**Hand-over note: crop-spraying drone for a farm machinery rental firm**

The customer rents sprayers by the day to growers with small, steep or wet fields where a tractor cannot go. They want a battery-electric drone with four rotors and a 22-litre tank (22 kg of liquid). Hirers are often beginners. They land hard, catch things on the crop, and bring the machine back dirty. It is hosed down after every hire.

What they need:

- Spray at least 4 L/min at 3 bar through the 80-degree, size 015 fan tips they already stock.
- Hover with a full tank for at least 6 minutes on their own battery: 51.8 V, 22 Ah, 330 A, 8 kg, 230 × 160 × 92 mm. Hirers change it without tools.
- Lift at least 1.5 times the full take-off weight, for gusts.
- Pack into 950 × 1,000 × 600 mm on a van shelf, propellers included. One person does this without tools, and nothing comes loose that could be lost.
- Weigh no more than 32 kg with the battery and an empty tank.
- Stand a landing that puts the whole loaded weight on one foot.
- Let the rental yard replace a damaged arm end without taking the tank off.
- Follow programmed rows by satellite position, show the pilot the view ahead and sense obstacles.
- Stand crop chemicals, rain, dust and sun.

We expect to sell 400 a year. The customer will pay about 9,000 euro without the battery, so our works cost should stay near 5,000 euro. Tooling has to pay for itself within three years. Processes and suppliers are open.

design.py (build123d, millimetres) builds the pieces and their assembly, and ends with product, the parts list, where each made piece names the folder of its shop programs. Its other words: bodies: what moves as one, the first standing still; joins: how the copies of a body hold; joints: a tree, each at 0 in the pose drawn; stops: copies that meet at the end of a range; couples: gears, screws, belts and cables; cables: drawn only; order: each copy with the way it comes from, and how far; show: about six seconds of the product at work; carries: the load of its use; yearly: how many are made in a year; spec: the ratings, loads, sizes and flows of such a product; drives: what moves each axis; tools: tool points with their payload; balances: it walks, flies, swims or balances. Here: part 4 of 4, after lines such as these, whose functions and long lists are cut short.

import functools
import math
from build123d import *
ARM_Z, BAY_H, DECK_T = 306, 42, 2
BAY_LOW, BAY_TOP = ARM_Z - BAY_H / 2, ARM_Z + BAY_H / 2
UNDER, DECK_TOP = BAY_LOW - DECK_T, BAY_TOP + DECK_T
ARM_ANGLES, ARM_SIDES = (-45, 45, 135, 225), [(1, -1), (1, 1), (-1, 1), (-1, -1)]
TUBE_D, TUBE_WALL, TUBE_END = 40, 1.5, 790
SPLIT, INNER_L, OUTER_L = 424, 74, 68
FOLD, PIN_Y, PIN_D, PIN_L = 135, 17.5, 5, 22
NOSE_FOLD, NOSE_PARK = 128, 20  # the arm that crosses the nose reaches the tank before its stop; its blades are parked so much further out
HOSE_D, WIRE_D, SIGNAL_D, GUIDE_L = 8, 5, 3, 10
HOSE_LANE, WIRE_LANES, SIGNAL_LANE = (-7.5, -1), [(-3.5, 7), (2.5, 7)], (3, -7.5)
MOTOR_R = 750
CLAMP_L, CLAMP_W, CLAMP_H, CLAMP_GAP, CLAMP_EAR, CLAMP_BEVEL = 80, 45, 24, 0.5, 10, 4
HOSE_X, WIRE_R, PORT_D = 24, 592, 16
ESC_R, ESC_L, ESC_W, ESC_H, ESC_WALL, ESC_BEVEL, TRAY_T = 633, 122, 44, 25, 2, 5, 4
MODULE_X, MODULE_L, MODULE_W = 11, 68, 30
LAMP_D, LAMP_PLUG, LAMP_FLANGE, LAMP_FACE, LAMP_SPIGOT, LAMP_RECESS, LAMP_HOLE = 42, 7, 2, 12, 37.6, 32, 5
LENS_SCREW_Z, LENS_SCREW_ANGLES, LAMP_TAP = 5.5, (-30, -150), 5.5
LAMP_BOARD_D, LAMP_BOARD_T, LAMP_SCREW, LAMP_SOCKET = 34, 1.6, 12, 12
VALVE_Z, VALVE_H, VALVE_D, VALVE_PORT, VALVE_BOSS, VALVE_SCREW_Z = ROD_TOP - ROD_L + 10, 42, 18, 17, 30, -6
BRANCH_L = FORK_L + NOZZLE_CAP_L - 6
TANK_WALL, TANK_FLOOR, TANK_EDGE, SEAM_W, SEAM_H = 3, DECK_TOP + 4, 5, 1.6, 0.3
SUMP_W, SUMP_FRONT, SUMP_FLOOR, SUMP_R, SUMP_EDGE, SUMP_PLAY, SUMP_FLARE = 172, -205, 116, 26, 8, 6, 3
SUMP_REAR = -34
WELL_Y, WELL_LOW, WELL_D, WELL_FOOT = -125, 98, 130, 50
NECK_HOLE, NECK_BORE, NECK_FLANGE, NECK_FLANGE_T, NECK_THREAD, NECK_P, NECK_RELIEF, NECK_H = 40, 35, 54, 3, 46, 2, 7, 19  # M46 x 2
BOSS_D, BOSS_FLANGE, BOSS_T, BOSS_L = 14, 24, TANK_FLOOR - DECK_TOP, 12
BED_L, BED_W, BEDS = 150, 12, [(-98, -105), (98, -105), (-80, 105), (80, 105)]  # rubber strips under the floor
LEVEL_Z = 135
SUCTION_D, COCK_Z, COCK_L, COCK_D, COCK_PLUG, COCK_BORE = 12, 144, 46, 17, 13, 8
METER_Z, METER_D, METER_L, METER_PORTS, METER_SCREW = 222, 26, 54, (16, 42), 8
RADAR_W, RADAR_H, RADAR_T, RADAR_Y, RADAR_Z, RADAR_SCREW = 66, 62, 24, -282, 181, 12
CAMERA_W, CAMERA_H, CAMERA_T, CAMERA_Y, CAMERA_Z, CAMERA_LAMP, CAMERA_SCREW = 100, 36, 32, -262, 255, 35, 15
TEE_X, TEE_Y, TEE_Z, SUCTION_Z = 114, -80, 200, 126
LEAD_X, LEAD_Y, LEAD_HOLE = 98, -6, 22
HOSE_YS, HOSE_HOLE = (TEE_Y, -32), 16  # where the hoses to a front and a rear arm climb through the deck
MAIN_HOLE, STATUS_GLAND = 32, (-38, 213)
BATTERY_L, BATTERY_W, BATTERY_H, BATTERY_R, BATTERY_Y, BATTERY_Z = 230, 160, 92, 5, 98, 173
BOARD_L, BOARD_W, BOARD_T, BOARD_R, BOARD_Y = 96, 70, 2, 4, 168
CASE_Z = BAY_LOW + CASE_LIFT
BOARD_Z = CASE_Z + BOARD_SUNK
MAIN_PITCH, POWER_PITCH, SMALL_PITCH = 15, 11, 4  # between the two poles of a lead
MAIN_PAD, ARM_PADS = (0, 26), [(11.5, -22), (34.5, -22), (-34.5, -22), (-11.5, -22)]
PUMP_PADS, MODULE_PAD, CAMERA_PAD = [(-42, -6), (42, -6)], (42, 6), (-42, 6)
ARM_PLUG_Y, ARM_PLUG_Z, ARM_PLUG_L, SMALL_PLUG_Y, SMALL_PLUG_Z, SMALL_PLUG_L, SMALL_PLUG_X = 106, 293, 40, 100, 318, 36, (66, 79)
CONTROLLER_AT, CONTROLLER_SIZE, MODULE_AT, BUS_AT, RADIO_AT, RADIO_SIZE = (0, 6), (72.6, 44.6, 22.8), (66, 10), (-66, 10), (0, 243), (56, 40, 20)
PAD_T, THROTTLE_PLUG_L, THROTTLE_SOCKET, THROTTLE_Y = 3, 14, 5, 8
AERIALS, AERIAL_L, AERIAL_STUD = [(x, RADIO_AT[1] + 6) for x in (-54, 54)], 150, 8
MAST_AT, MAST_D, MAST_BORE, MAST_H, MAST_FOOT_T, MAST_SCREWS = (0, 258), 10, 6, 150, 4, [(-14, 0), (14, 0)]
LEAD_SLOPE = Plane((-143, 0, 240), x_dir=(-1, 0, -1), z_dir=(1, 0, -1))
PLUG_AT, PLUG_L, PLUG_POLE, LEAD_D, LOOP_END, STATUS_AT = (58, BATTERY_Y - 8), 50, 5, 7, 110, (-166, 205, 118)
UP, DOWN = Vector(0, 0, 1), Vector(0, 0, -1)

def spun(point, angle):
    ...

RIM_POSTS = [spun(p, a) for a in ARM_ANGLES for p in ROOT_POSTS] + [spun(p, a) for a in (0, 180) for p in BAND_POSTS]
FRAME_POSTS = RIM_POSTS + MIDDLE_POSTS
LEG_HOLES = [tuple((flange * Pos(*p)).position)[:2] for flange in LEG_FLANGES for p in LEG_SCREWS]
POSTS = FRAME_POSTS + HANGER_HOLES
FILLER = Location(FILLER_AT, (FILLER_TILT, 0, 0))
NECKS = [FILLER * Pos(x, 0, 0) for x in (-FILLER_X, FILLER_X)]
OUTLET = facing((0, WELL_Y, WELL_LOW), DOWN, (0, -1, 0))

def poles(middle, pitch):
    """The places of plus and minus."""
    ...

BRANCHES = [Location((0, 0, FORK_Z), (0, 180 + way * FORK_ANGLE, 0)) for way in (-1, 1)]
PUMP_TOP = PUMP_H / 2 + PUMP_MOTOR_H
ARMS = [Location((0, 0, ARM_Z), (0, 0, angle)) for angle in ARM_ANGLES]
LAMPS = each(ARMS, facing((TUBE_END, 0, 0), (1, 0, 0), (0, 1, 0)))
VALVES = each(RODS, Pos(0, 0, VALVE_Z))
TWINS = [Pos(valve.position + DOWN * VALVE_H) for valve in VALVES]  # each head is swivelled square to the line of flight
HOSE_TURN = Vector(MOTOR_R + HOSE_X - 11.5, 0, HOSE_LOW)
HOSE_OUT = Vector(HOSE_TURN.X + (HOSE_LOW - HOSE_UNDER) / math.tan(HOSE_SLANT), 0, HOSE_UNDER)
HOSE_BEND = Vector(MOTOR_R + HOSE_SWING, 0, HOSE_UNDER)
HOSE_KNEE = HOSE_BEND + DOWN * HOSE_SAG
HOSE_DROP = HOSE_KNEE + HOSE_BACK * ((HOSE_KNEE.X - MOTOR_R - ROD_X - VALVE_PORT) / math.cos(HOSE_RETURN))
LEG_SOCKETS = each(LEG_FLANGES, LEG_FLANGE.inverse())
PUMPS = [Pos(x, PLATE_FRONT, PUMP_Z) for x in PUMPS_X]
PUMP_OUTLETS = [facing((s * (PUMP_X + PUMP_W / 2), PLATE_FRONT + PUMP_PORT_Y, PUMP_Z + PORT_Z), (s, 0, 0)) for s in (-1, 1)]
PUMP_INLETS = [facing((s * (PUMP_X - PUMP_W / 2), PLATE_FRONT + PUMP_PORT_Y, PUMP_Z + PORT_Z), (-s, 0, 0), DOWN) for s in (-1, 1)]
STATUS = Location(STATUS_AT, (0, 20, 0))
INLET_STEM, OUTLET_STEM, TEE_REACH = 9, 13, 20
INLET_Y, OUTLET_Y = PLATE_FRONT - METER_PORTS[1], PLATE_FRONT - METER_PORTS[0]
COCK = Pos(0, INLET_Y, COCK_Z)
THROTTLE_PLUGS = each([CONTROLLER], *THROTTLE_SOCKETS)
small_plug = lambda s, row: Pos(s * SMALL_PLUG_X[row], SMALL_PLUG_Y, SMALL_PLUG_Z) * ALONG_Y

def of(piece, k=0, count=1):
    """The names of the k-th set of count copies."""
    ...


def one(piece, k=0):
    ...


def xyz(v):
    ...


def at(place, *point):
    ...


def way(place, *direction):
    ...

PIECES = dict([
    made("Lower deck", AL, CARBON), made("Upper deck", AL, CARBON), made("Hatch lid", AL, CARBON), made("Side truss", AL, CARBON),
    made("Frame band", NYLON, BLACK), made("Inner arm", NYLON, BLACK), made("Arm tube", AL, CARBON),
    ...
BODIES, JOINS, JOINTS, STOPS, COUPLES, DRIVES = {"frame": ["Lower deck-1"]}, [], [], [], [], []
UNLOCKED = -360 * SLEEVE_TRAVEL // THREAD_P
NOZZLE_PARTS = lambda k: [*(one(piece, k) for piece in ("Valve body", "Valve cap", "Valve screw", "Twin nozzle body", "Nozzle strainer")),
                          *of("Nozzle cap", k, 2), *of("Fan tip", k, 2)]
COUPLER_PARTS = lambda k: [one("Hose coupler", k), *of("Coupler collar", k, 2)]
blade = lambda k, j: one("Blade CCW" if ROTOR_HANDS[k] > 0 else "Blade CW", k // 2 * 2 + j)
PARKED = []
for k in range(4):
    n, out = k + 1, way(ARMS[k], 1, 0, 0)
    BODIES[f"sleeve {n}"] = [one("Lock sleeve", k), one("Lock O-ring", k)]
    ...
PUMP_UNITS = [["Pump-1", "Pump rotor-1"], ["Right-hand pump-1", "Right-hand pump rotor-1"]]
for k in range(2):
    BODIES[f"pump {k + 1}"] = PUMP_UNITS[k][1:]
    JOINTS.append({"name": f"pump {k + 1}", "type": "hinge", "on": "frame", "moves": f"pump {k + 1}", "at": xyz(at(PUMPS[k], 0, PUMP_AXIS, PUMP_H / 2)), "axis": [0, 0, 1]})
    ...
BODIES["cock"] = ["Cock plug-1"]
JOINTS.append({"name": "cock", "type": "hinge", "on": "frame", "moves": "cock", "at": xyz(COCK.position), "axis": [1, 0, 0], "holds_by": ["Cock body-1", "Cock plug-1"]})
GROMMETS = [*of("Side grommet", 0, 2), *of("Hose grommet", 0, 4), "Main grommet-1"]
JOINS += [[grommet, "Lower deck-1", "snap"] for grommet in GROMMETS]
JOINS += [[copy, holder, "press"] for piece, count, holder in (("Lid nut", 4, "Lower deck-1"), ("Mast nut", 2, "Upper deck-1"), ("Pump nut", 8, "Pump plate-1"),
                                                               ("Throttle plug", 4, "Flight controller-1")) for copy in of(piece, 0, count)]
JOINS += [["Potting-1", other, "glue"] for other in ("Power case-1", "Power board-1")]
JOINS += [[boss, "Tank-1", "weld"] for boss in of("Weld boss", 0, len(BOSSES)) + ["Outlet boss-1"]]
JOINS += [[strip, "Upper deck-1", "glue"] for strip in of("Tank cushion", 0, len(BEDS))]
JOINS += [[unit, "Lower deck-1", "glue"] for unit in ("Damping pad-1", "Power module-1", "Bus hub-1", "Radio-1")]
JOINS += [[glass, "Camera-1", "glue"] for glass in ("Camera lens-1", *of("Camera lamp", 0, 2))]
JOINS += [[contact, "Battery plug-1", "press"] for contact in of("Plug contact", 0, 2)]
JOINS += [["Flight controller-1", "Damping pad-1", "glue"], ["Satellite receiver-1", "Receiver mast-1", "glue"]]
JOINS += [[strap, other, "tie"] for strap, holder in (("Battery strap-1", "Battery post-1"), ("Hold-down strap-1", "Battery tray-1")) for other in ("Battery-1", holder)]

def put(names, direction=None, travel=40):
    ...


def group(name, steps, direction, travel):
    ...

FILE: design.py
def motor_steps(k):
    outer, inner = of("Bearing outer ring", k, 2), of("Bearing inner ring", k, 2)
    bell = [put(one("Bell cap", k)), put(one("Motor shaft", k), UP, 55), put(one("Magnet ring", k), DOWN, 45)]
    controller = [put(one("Controller cover", k)), put(one("Speed controller", k), DOWN), put(one("Controller tray", k), DOWN), put(of("Cover screw", k, 4), DOWN)]
    return [put(one("Motor base", k)), put([outer[0], inner[0]], DOWN), put(one("Bearing spacer", k), UP), put([outer[1], inner[1]], UP),
            put(one("Stator", k), UP),
            *group(f"bell {k + 1}", bell, UP, 60), put(one("Shaft washer", k), DOWN), put(one("Shaft screw", k), DOWN),
            *group(f"controller {k + 1}", controller, -way(ARMS[k], 1, 0, 0), 40), put(of("Tray screw", k, 2), DOWN)]


def hinge_bolts(k, end):
    """end: 0 at the inner arm, 1 at the tube."""
    return [put(bolt, way(ARMS[k], 0, s, 0), 12) for bolt, s in zip(of("Hinge bolt", 2 * k + end, 2), (-1, 1))]


def arm_steps(k):
    """A whole arm is bonded and cured on the bench, and its lines are then drawn through the clear bore. Its standoffs find their places on the deck from it.
    For repair, the outer arm comes off when its plugs are pulled and the hinge pin is driven out."""
    out = way(ARMS[k], 1, 0, 0)
    lamp = [put(one("Lamp base", k)), put(one("Lamp bush", k), -out), put(one("Lamp board", k), out), put(of("Lamp screw", k, 2), out),
            put(one("Lamp O-ring", k), out), put(one("Lamp lens", k), out),
            *(put(screw, way(LAMPS[k], *spun((1, 0), angle), 0), 12) for screw, angle in zip(of("Lens screw", k, 2), LENS_SCREW_ANGLES))]
    rod = [put(one("Rod joint", k)), put(one("Drop rod", k), DOWN), put(NOZZLE_PARTS(k), DOWN)]
    lock = [put(one("Lock sleeve", k)), put(one("Lock O-ring", k), -out, 10)]
    return [put(one("Outer hinge", k)), put(one("Inner hinge", k), -out), put(one("Hinge pin", k), UP), *group(f"lock {k + 1}", lock, -out, 100),
            put(one("Inner arm", k), -out, 50), *hinge_bolts(k, 0), put(of("Standoff", k, 4), UP, 50),
            put(one("Cable sleeve", k), out, 55), put(one("Arm tube", k), out, 50), *hinge_bolts(k, 1),
            put(one("Arm strap", k), out, 300),  # wound up beforehand, and cinched once it is in its place
            put(one("Upper clamp", k), UP, 30), *(put(pin, way(ARMS[k], 0, s, 0), 12) for pin, s in zip(of("Clamp dowel", k, 2), (-1, 1))),
            *group(f"motor {k + 1}", motor_steps(k), UP, 30), put(one("Lower clamp", k), DOWN), put(of("Clamp screw", k, 6), DOWN, 45),
            *group(f"strap {k + 1}", [put(one("Controller strap", k)), put(one("Strap liner", k), UP, 50)], DOWN, 45),
            put(of("Strap screw", k, 2), DOWN), *group(f"lamp {k + 1}", lamp, out, 20),
            put(one("Rod bracket", k), DOWN), put(of("Bracket screw", k, 4), DOWN), *group(f"rod {k + 1}", rod, DOWN, 40), put(COUPLER_PARTS(k), out)]


def propeller_steps(k):
    washers = of("Blade washer", k, 4)
    steps = group(f"hub {k + 1}", [put(one("Lower hub", k)), put(of("Blade pin", k, 2), DOWN)], UP, 40) + [put(of("Hub spacer", k, 4), UP), put(washers[::2], UP)]
    for j in range(2):
        steps += group(f"blade {2 * k + j + 1}", [put(blade(k, j)), put(one("Blade sleeve", 2 * k + j), UP)], UP, 40)
    return [*steps, put(washers[1::2], UP), put(of("Wave washer", k, 2), UP), put(one("Upper hub", k), UP),
            put(of("Hub screw", k, 4), UP), put(of("Pivot washer", k, 2), UP), put(of("Blade screw", k, 2), UP)]


def loop_steps(k):
    steps = [put(one("Landing loop", k)), {"put": of("Foot", k, 2), "along": one("Landing loop", k)}]
    for j in (2 * k, 2 * k + 1):
        side = way(LEG_SOCKETS[j], 0, 1, 0)
        steps += [put(one("Leg socket", j), -way(LEG_SOCKETS[j], 1, 0, 0), 50), put(one("Leg bolt", j), side), put(one("Leg nut", j), -side)]
    return steps


FORWARD, BACK, RIGHT = Vector(0, -1, 0), Vector(0, 1, 0), Vector(1, 0, 0)
FILLER_UP = way(FILLER, 0, 0, 1)
TANK_STEPS = [put("Tank-1"), put(of("Weld boss", 0, 6), DOWN, 15), put(of("Weld boss", 0, 10)[6:], FORWARD, 15), put("Weld boss-11", BACK, 15),
              put("Outlet boss-1", DOWN), put(of("Filler neck", 0, 2), FILLER_UP)]
cap_steps = lambda k: [put(one("Tank cap", k)), put(one("Breather", k), FILLER_UP), put(one("Cap gasket", k), -FILLER_UP)]
PUMP_STEPS = [put("Pump plate-1"), put(of("Pump nut", 0, 8), BACK)]
for k, s in enumerate((-1, 1)):
    unit = [put(PUMP_UNITS[k]), put(of("Pump head screw", k, 7), FORWARD), put(one("Pump outlet", k), RIGHT * s), put(one("Pump inlet", k), RIGHT * -s)]
    PUMP_STEPS += [*group(f"pump unit {k + 1}", unit, FORWARD, 20), put(of("Pump screw", k, 4), FORWARD, 60)]
PUMP_STEPS += [put("Flow meter-1", FORWARD), put(of("Meter screw", 0, 2), BACK)]
CAMERA_STEPS = [put("Camera hanger-1"), put(["Camera-1", "Camera lens-1", *of("Camera lamp", 0, 2)], FORWARD), put(of("Camera screw", 0, 2), BACK)]

POWER_STEPS = [put("Power case-1"), put("Power board-1", DOWN), {"put": ["Potting-1"], "in_place": "poured"}]
band_steps = lambda k: [put(one("Frame band", k)), put(of("Standoff", len(ARMS) + k, 4), UP, 50)]

ORDER = [put("Lower deck-1"), put(of("Lid nut", 0, 4), UP), put(GROMMETS, UP),
         put(["Status gland-1", *of("Aerial", 0, 2)], DOWN), put(["Status gland nut-1", *of("Aerial nut", 0, 2)], UP),
         put(of("Board spacer", 0, 4), UP), *group("power box", POWER_STEPS, UP, 40), put(of("Board screw", 0, 4), DOWN), put(of("Board nut", 0, 4), UP),
         put(["Damping pad-1", "Power module-1", "Bus hub-1", "Radio-1"], UP), put("Flight controller-1", UP),
         *(put(plug, RIGHT * sx, 8) for plug, (sx, _) in zip(of("Throttle plug", 0, 4), ARM_SIDES)),
         put([*of("Arm plug", 0, 4), *of("Supply plug", 0, 3), "Camera plug-1"], UP),
         put(of("Battery post", 0, 4), DOWN), put(of("Post screw", 0, 4), UP),
         *(step for k in range(4) for step in group(f"whole arm {k + 1}", arm_steps(k), UP, 50)),
         *(step for k in range(2) for step in group(f"band {k + 1}", band_steps(k), UP, 50)),
         put(of("Standoff", 0, len(FRAME_POSTS))[len(RIM_POSTS):], UP), put(of("Lower deck screw", 0, len(FRAME_POSTS)), DOWN),
         put(of("Standoff", 0, len(POSTS))[len(FRAME_POSTS):], UP), *group("camera", CAMERA_STEPS, DOWN, 20), put(of("Hanger screw", 0, 2), DOWN, 14)]
for k in range(2):
    ORDER += [put(of("Leg block", k, 2), UP), *group(f"loop {k + 1}", loop_steps(k), DOWN, 20), put(of("Socket screw", k, 8), DOWN, 18)]
ORDER += [put(of("Side truss", 0, 2), UP, 50), *group("roof", [put("Upper deck-1"), put(of("Mast nut", 0, 2), DOWN)], UP, 40),
          put(of("Upper deck screw", 0, len(POSTS + LEG_HOLES)), UP), put(of("Tank cushion", 0, len(BEDS)), UP), put("Hatch lid-1", DOWN), put(of("Lid screw", 0, 4), DOWN),
          *group("tank", TANK_STEPS, UP, 250), put(of("Tank washer", 0, 6), DOWN, 50), put(of("Tank screw", 0, 6), DOWN, 60),
          put(["Outlet elbow-1", "Tank strainer-1"], DOWN, 30), put("Level sensor-1", BACK, 12),
          put("Receiver mast-1", UP), put(of("Mast screw", 0, 2), UP, 14), put("Satellite receiver-1", UP),
          {"group": "pumps", "steps": PUMP_STEPS}, {"put": ["@pumps"], "path": [[0, -5, 0], [0, 0, -200]]}, put("Radar yoke-1", DOWN, 120), put(of("Plate screw", 0, 4), FORWARD, 14),
          put(["Suction tee-1", *of("Pressure tee", 0, 2)], DOWN), put(["Cock body-1", "Cock plug-1"], DOWN),
          put("Radar-1", FORWARD), put(of("Radar screw", 0, 2), -RIGHT, 12), put(of("Radar screw", 1, 2), RIGHT, 12),
          *group("tray", [put("Battery tray-1"), put(of("Battery cushion", 0, 4), UP)], DOWN, 40), put(of("Post screw", 1, 4), DOWN),
          put("Battery-1", RIGHT, 240), {"put": ["Hold-down strap-1"], "in_place": "tied"}, {"put": ["Battery strap-1"], "in_place": "tied"},
          put(["Battery plug-1", *of("Plug contact", 0, 2)], DOWN, 20), put("Status lamp-1", DOWN, 20),
          *(step for k in range(2) for step in group(f"cap {k + 1}", cap_steps(k), FILLER_UP, 30)), *(step for k in range(4) for step in propeller_steps(k))]

# Supply rails
#   51.8 V, 58.8 V when full: battery (22 Ah, 330 A) > anti-spark plug, the hard isolator > 6 AWG leads, laid side by side > power board; 143 A in hover
#     The board's surge diode clamps under 97 V, and both converters take 100 V.
#     each speed controller: two 10 AWG wires through an arm plug, 35 A in hover and 77 A for seconds; three phase wires on to its stator,
#     two of them swapped where the rotor turns clockwise
#     each pump, 0.9 A, and the power module, 0.35 A: self-resetting fuse > two-core lead through a supply plug
#   12 V, 1 A: converter on the power board > camera plug, which fits no supply plug > camera bar (0.35 A)
#   12 V, 0.2 A: each speed controller's lamp output > the lamp of its arm (60 mA)
#   5 V, 5 A, of which 3.1 are drawn: power module > flight controller > radio, bus hub > satellite receiver, radar, flow meter, level sensor, status lamp
# Signals
#   flight controller > throttle plug > each speed controller; bus hub > pumps (speed), radar, flow meter, level sensor; camera > radio > two aerials
#   each speed controller > throttle plug > flight controller: its current; the flight controller caps the sum at 305 A
#   The radio disarms the motors; a lost link or a low battery lands the craft, and an empty tank stops the pumps.
# A fold draws in 34 to 50 mm of each wire and 59 of the hose, all from the frame's side: the wires have it in their bows between the decks, and the
# hose lifts its tee, which hangs 60 below the deck. Braided sleeving at the folds and ports, cable ties, and the sensors' plugs are not drawn
def cable(d, finish, *runs):
    """Each run is a body and the corners of the way on it; corners are rounded to a little over three diameters."""
    corners = [(run[0], Vector(point)) for run in runs for point in run[1:]]
    points = [point for _, point in corners]
    ways = [(b - a).normalized() for a, b in zip(points, points[1:])]
    wanted = [0, *(3.3 * d * math.tan(math.radians(a.get_angle(b)) / 2) for a, b in zip(ways, ways[1:])), 0]
    room = [min(1, 0.96 * (b - a).length / max(p + q, 0.01)) for a, b, p, q in zip(points, points[1:], wanted, wanted[1:])]
    through = [[corners[0][0], xyz(points[0]), xyz(ways[0])]]
    for i, (body, point) in enumerate(corners[1:-1]):
        lead = wanted[i + 1] * min(room[i], room[i + 1])
        if lead > 0.3:
            through.append([body, xyz(point - ways[i] * lead), xyz(ways[i])])
        through.append([body, xyz(point + ways[i + 1] * lead), xyz(ways[i + 1])])
    return {"d": d, "finish": finish, "through": through + [[corners[-1][0], xyz(points[-1]), xyz(ways[-1])]]}


def pad(point):
    return Vector(point[0], BOARD_Y + point[1], BOARD_Z)


def level(point, z):
    return Vector(point.X, point.Y, z)


def through_arm(k, lane, before, start, after):
    """The runs of a line that comes along the corners before, keeps to its lane (y, z) from x = start through the fold, and goes on to the corners after."""
    inner = [at(ARMS[k], x, *lane) for x in (start, SPLIT - INNER_L / 2)]
    return ("frame", *before, *inner), (f"arm {k + 1}", at(ARMS[k], SPLIT + OUTER_L / 2, *lane), *(at(ARMS[k], *point) for point in after))


def slack(k, start, lane):
    """From an arm plug: over the flight controller and round the sump to a front arm, or in a hairpin to a rear one."""
    sx, sy = ARM_SIDES[k]
    side = at(ARMS[k], 0, *lane)
    if sy > 0:
        return [start, Vector(start.X, side.Y + sx * (start.X - side.X), start.Z)]
    high, y = BAY_TOP - 7, 9 + 3.5 * math.copysign(1, abs(start.X) - abs(ARM_PADS[k][0]))
    return [start, (start.X, 72, start.Z), (start.X, 42, high), (start.X, y, high), (sx * (TEE_X + y), y, high)]


WIRE, RED_WIRE, CLEAR_HOSE = "black rubber", "red plastic", "clear"
MODULE_IN, MODULE_OUT = ESC_R + MODULE_X - MODULE_L / 2, ESC_R + MODULE_X + MODULE_L / 2
CABLES = []
for k, (sx, sy) in enumerate(ARM_SIDES):
    in_arm = lambda *corners: (f"arm {k + 1}", *(at(ARMS[k], *point) for point in corners))
    for pole, (y, z), finish in zip(poles(ARM_PADS[k], POWER_PITCH), WIRE_LANES, (RED_WIRE, WIRE)):
        socket, plug = (Vector(pole[0], ARM_PLUG_Y + s * (ARM_PLUG_L / 2 - 8), ARM_PLUG_Z) for s in (1, -1))
        CABLES.append(cable(WIRE_D, finish, ("frame", pad(pole), level(pad(pole), ARM_PLUG_Z), socket)))
        onward = [(WIRE_R - 10, y, z), (MODULE_IN - 9.5, y, 33), (MODULE_IN, y, 33)]
        CABLES.append(cable(WIRE_D, finish, *through_arm(k, (y, z), slack(k, plug, (y, z)), 130 if sy > 0 else 172, onward)))
    start = at(THROTTLE_PLUGS[k], THROTTLE_SOCKET, 0, 0)
    onward = [(WIRE_R - 50, *SIGNAL_LANE), (WIRE_R - 9, 0, 2), (MODULE_IN - 7, 0, 28.5), (MODULE_IN, 0, 28.5)]
    CABLES.append(cable(SIGNAL_D, "white plastic", *through_arm(k, SIGNAL_LANE, [start, (sx * 103, start.Y, start.Z), (sx * 97, sy * 70, ARM_Z + SIGNAL_LANE[1])], 140, onward)))
    for s, finish in ((-1, RED_WIRE), (1, WIRE)):
        y, face = 0.75 * s, TUBE_END + LAMP_FACE + LAMP_BOARD_T
        down = [(x, 2.6 * s, z) for x, z in ((MODULE_IN, 27.5), (MODULE_IN - 7.5, 27.5), (WIRE_R, 8), (MOTOR_R, 8))]
        CABLES.append(cable(1.4, finish, in_arm(*down, (TUBE_END - 14, y, 0), (face + 9, y, 0), (face + 9, y, LAMP_SOCKET), (face, y, LAMP_SOCKET))))
    for y, finish in ((-4.5, "blue plastic"), (0, WIRE), (4.5, RED_WIRE)):
        CABLES.append(cable(4, finish, in_arm((MODULE_OUT, y, 31), (MODULE_OUT + 10, y, 31), (MOTOR_R - 51, y, 34), (MOTOR_R - 43, y, 34))))
    x, y, z = sx * TEE_X, HOSE_YS[sy > 0], ARM_Z + HOSE_LANE[1]
    rise = [(x, y, TEE_Z + TEE_REACH - 10), (x, y, z)] if sy < 0 else [(x, TEE_Y + TEE_REACH - 10, TEE_Z), (x, y, TEE_Z), (x, y, z), (x - sx * 4, 30, z)]
    port = (HOSE_DROP.X, 0, VALVE_Z - CLAMP_H - 12)
    onward = [(MOTOR_R - CLAMP_L, *HOSE_LANE), HOSE_TURN, HOSE_OUT, HOSE_BEND, HOSE_KNEE, HOSE_DROP, port]
    CABLES.append(cable(HOSE_D, CLEAR_HOSE, *through_arm(k, HOSE_LANE, rise, 176, onward)))

# Battery leads
for s, pole, finish in zip((-1, 1), poles(MAIN_PAD, MAIN_PITCH), (RED_WIRE, WIRE)):
    slope = lambda along, y: LEAD_SLOPE.from_local_coords((along, y, PLUG_POLE * s))
    top, end, (middle, y) = slope(0, 214), slope(0, PLUG_AT[1]), PLUG_AT
    down = [pad(pole), level(pad(pole), top.Z + 6 - s / 4), top]
    CABLES.append(cable(LEAD_D, finish, ("frame", *down, slope(LOOP_END, y + 62), slope(LOOP_END, y), slope(middle + PLUG_L / 2 - 5, y))))
    CABLES.append(cable(LEAD_D, finish, ("frame", slope(middle - PLUG_L / 2 + 5, y), end, Vector(1 - BATTERY_L / 2, y, end.Z))))

# Suction and pressure hoses. With the cock shut, the line opens dry; swung down on its hose, the cock drains the tank before the strainer is taken out.
ELBOW_Z, COCK_PORT = WELL_LOW - BOSS_T - OUTLET_STEM, COCK_L / 2 - 10
CABLES += [cable(SUCTION_D, CLEAR_HOSE, ("frame", (0, WELL_Y - SUCTION_D - 2, ELBOW_Z), (0, INLET_Y, ELBOW_Z), (0, INLET_Y, COCK_Z - COCK_PORT))),
           cable(SUCTION_D, CLEAR_HOSE, ("frame", (0, INLET_Y, COCK_Z + COCK_PORT), (0, INLET_Y, METER_Z - 16))),
           cable(SUCTION_D, CLEAR_HOSE, ("frame", (0, OUTLET_Y, METER_Z - 16), (0, OUTLET_Y, SUCTION_Z + 10)))]
for k, s in enumerate((-1, 1)):
    inlet, outlet = at(PUMP_INLETS[k], 10, 0, INLET_STEM), at(PUMP_OUTLETS[k], 0, 0, 18)
    CABLES.append(cable(HOSE_D, CLEAR_HOSE, ("frame", (s * 10, OUTLET_Y, SUCTION_Z), (inlet.X, OUTLET_Y, SUCTION_Z), level(inlet, inlet.Z - 24), inlet)))
    bend = outlet + Vector(s * 38, 0, 0)
    CABLES.append(cable(HOSE_D, CLEAR_HOSE, ("frame", outlet, bend, (bend.X, bend.Y + 56, TEE_Z), (s * TEE_X, TEE_Y - 45, TEE_Z), (s * TEE_X, TEE_Y - TEE_REACH + 10, TEE_Z))))


def from_nose(s, lane, drop, *ends):
    """The corners of a lead that runs back beside the sump and climbs through the deck."""
    x, y = s * (LEAD_X + lane), LEAD_Y - drop
    return [Vector(x, SUMP_FRONT + 14, 266 - drop), Vector(x, y, 266 - drop), Vector(x, y, BAY_LOW + 11 + drop / 2), *ends]


def plug_end(s, row, end):
    """Where a lead ends in a small plug; end: 1 on the board's side."""
    return at(small_plug(s, row), 0, 0, end * (SMALL_PLUG_L / 2 - 6))


# The board's short leads, each to its plug
for s, row, point, finish in ((-1, 0, PUMP_PADS[0], RED_WIRE), (1, 0, PUMP_PADS[1], RED_WIRE), (1, 1, MODULE_PAD, RED_WIRE), (-1, 1, CAMERA_PAD, WIRE)):
    start, end, low = pad(point), plug_end(s, row, 1), CASE_Z - 8
    CABLES.append(cable(3, finish, ("frame", start, level(start, low), (end.X, start.Y, low), end + Vector(0, 24, 0), end)))

BUS_X, BUS_REAR, RADIO_FRONT = BUS_AT[0], BUS_AT[1] + 27, RADIO_AT[1] - RADIO_SIZE[1] / 2
to_plug = lambda s, row: [plug_end(s, row, -1) - Vector(0, 24, 0), plug_end(s, row, -1)]
across = lambda x, z: [(x, BUS_REAR + 4, z), (44, BUS_REAR + 4, z), (30, BUS_REAR - 4, z), (BUS_X + 18, BUS_REAR - 4, z)]
for k, s in enumerate((-1, 1)):
    motor = at(PUMPS[k], s * 12, -5, PUMP_TOP - 8)
    CABLES.append(cable(3, WIRE, ("frame", motor, motor + Vector(s * 4, 12, 0), *from_nose(s, -5.5, 0), (s * 89, 28, 300), *to_plug(s, 0))))
    onward = across(LEAD_X + 5, 291) if s > 0 else [(-LEAD_X - 5, 14, 289), (BUS_X - 18, 14, 289)]
    CABLES.append(cable(2, "white plastic", ("frame", motor + DOWN * 5, motor + Vector(s * 6, 12, -5), *from_nose(s, 5, 0), *onward)))
    x, y = AERIALS[k]
    CABLES.append(cable(2, WIRE, ("frame", (s * RADIO_SIZE[0] / 2, y, UNDER + 10), (x - s * 3, y, UNDER + 10))))
CABLES += [
    cable(3, WIRE, ("frame", (-36, CAMERA_Y, CAMERA_Z), (-36, -236, CAMERA_Z + 13), (-84, -222, 269), *from_nose(-1, -2, -5), (-95, 34, 295), *to_plug(-1, 1))),
    cable(2, WIRE, ("frame", (36, CAMERA_Y, CAMERA_Z), (36, -236, CAMERA_Z + 13), (84, -222, 269), *from_nose(1, -2, -5), (92, 50, 294), (88, 128, 289),
                    (72, BOARD_Y, 289), (24, BOARD_Y, 289), (24, RADIO_FRONT, 293))),
    cable(3, WIRE, ("frame", (-20, RADAR_Y + RADAR_T / 2, 204), (-20, -246, 204), (-24, -232, 246), (-44, -224, 266), (-84, -216, 263), (-LEAD_X - 1.5, -216, 261), *from_nose(-1, 1.5, 5),
                    (BUS_X - 18, LEAD_Y - 5, 296.5))),
    cable(2, WIRE, ("frame", (0, -226, METER_Z + METER_D / 2), (0, -226, 250), (44, -220, 266), (84, -216, 263), (LEAD_X + 1.5, -216, 261), *from_nose(1, 1.5, 5), (113, -11, 298), (113, 14, 294), *across(113, 288))),
    cable(2, WIRE, ("frame", (0, SUMP_REAR + BOSS_T + 6, LEVEL_Z + 13), (0, SUMP_REAR + BOSS_T + 6, 268), (-93, -1, 268), (-93, -1, 291), (BUS_X - 18, -1, 291))),
    cable(3, WIRE, ("frame", (BUS_X - 4, BUS_REAR, 289), (BUS_X - 4, BOARD_Y + 4, 289), (STATUS_GLAND[0], BOARD_Y + 4, 289), (STATUS_GLAND[0], 194, 303), (*STATUS_GLAND, 303),
                    (*STATUS_GLAND, 214), (-150, 212, 204), at(STATUS, 0, 0, 40), at(STATUS, 0, 0, 13))),
    cable(3, WIRE, ("frame", (BUS_X, BUS_REAR, 289), (BUS_X, BOARD_Y - 2, 289), (-24, BOARD_Y - 2, 289), (-24, 196, 289), (-24, RADIO_FRONT, 315), (*MAST_AT, 315),
                    (*MAST_AT, DECK_TOP + MAST_H))),
    cable(3, RED_WIRE, ("frame", plug_end(1, 1, -1), plug_end(1, 1, -1) - Vector(0, 18, 0), (SMALL_PLUG_X[1], 54, 296), (SMALL_PLUG_X[1], MODULE_AT[1] + 26.7, 296))),
    cable(3, WIRE, ("frame", (MODULE_AT[0] - 17.2, 6, 294), (CONTROLLER_SIZE[0] / 2, 6, 294))),
    cable(3, WIRE, ("frame", (BUS_X + 18, 6, 294), (-CONTROLLER_SIZE[0] / 2, 6, 294))),
    cable(2, WIRE, ("frame", (0, CONTROLLER_AT[1] + CONTROLLER_SIZE[1] / 2, 302), (0, RADIO_FRONT, 302))),
]

spinning = lambda turns: {**{f"rotor {n}": 360 * turns for n in range(1, 5)}, "pump 1": 720 * turns, "pump 2": 720 * turns}
STOWED = {joint: value + 360 * 5 * joint.startswith("rotor") for parked in PARKED for joint, value in parked.items()}

product = {
    "name": "Four-rotor crop spraying drone, 22 litres",
    "yearly": 400,
    "balances": True,
    "pieces": PIECES,
    "bodies": BODIES,
    "joins": JOINS,
    "joints": JOINTS,
    "stops": STOPS,
    "couples": COUPLES,
    "drives": DRIVES,
    "tools": [{"on": "Tank-1", "at": [0, -50, TANK_FLOOR], "payload_kg": 22}],
    "carries": [{"on": ["Tank-1"], "newtons": 216}],
    "cables": CABLES,
    "order": ORDER,
    "show": [{"light": True, "seconds": 0.3},
             {"move": spinning(4), "seconds": 2.4, "steady": True},
             {"move": {**STOWED, **{f"lock {n}.turn": UNLOCKED for n in range(1, 5)}}, "seconds": 1.5},
             {"move": {f"fold {n}": NOSE_FOLD if n == 4 else FOLD for n in range(1, 5)}, "seconds": 1.8}],
    "spec": {"grams": 20500 + 8000,
             "volts": 51.8,
             "loads": [{"on": "Bell cap-1", "newtons": 212, "way": [0, 0, 1]}],
             "flows": [{"of": "water", "bar": 0, "in": xyz(at(NECKS[0], 0, 0, NECK_H - 2)), "out": xyz(at(OUTLET, 12, 0, BOSS_T + OUTLET_STEM)), "bore": 8},
                       {"of": "water", "bar": 0, "in": xyz(at(COCK, 0, 0, -COCK_PORT - 4)), "out": xyz(at(COCK, 0, 0, COCK_PORT + 4)),
                        "open": {"cock": 0}, "shut": {"cock": 90}, "bore": 7},
                       {"of": "water", "bar": 3, "in": xyz(at(VALVES[0], VALVE_PORT, 0, -14)), "out": xyz(at(TWINS[0] * BRANCHES[0], 0, 0, BRANCH_L + 3)), "bore": 3}]},
}
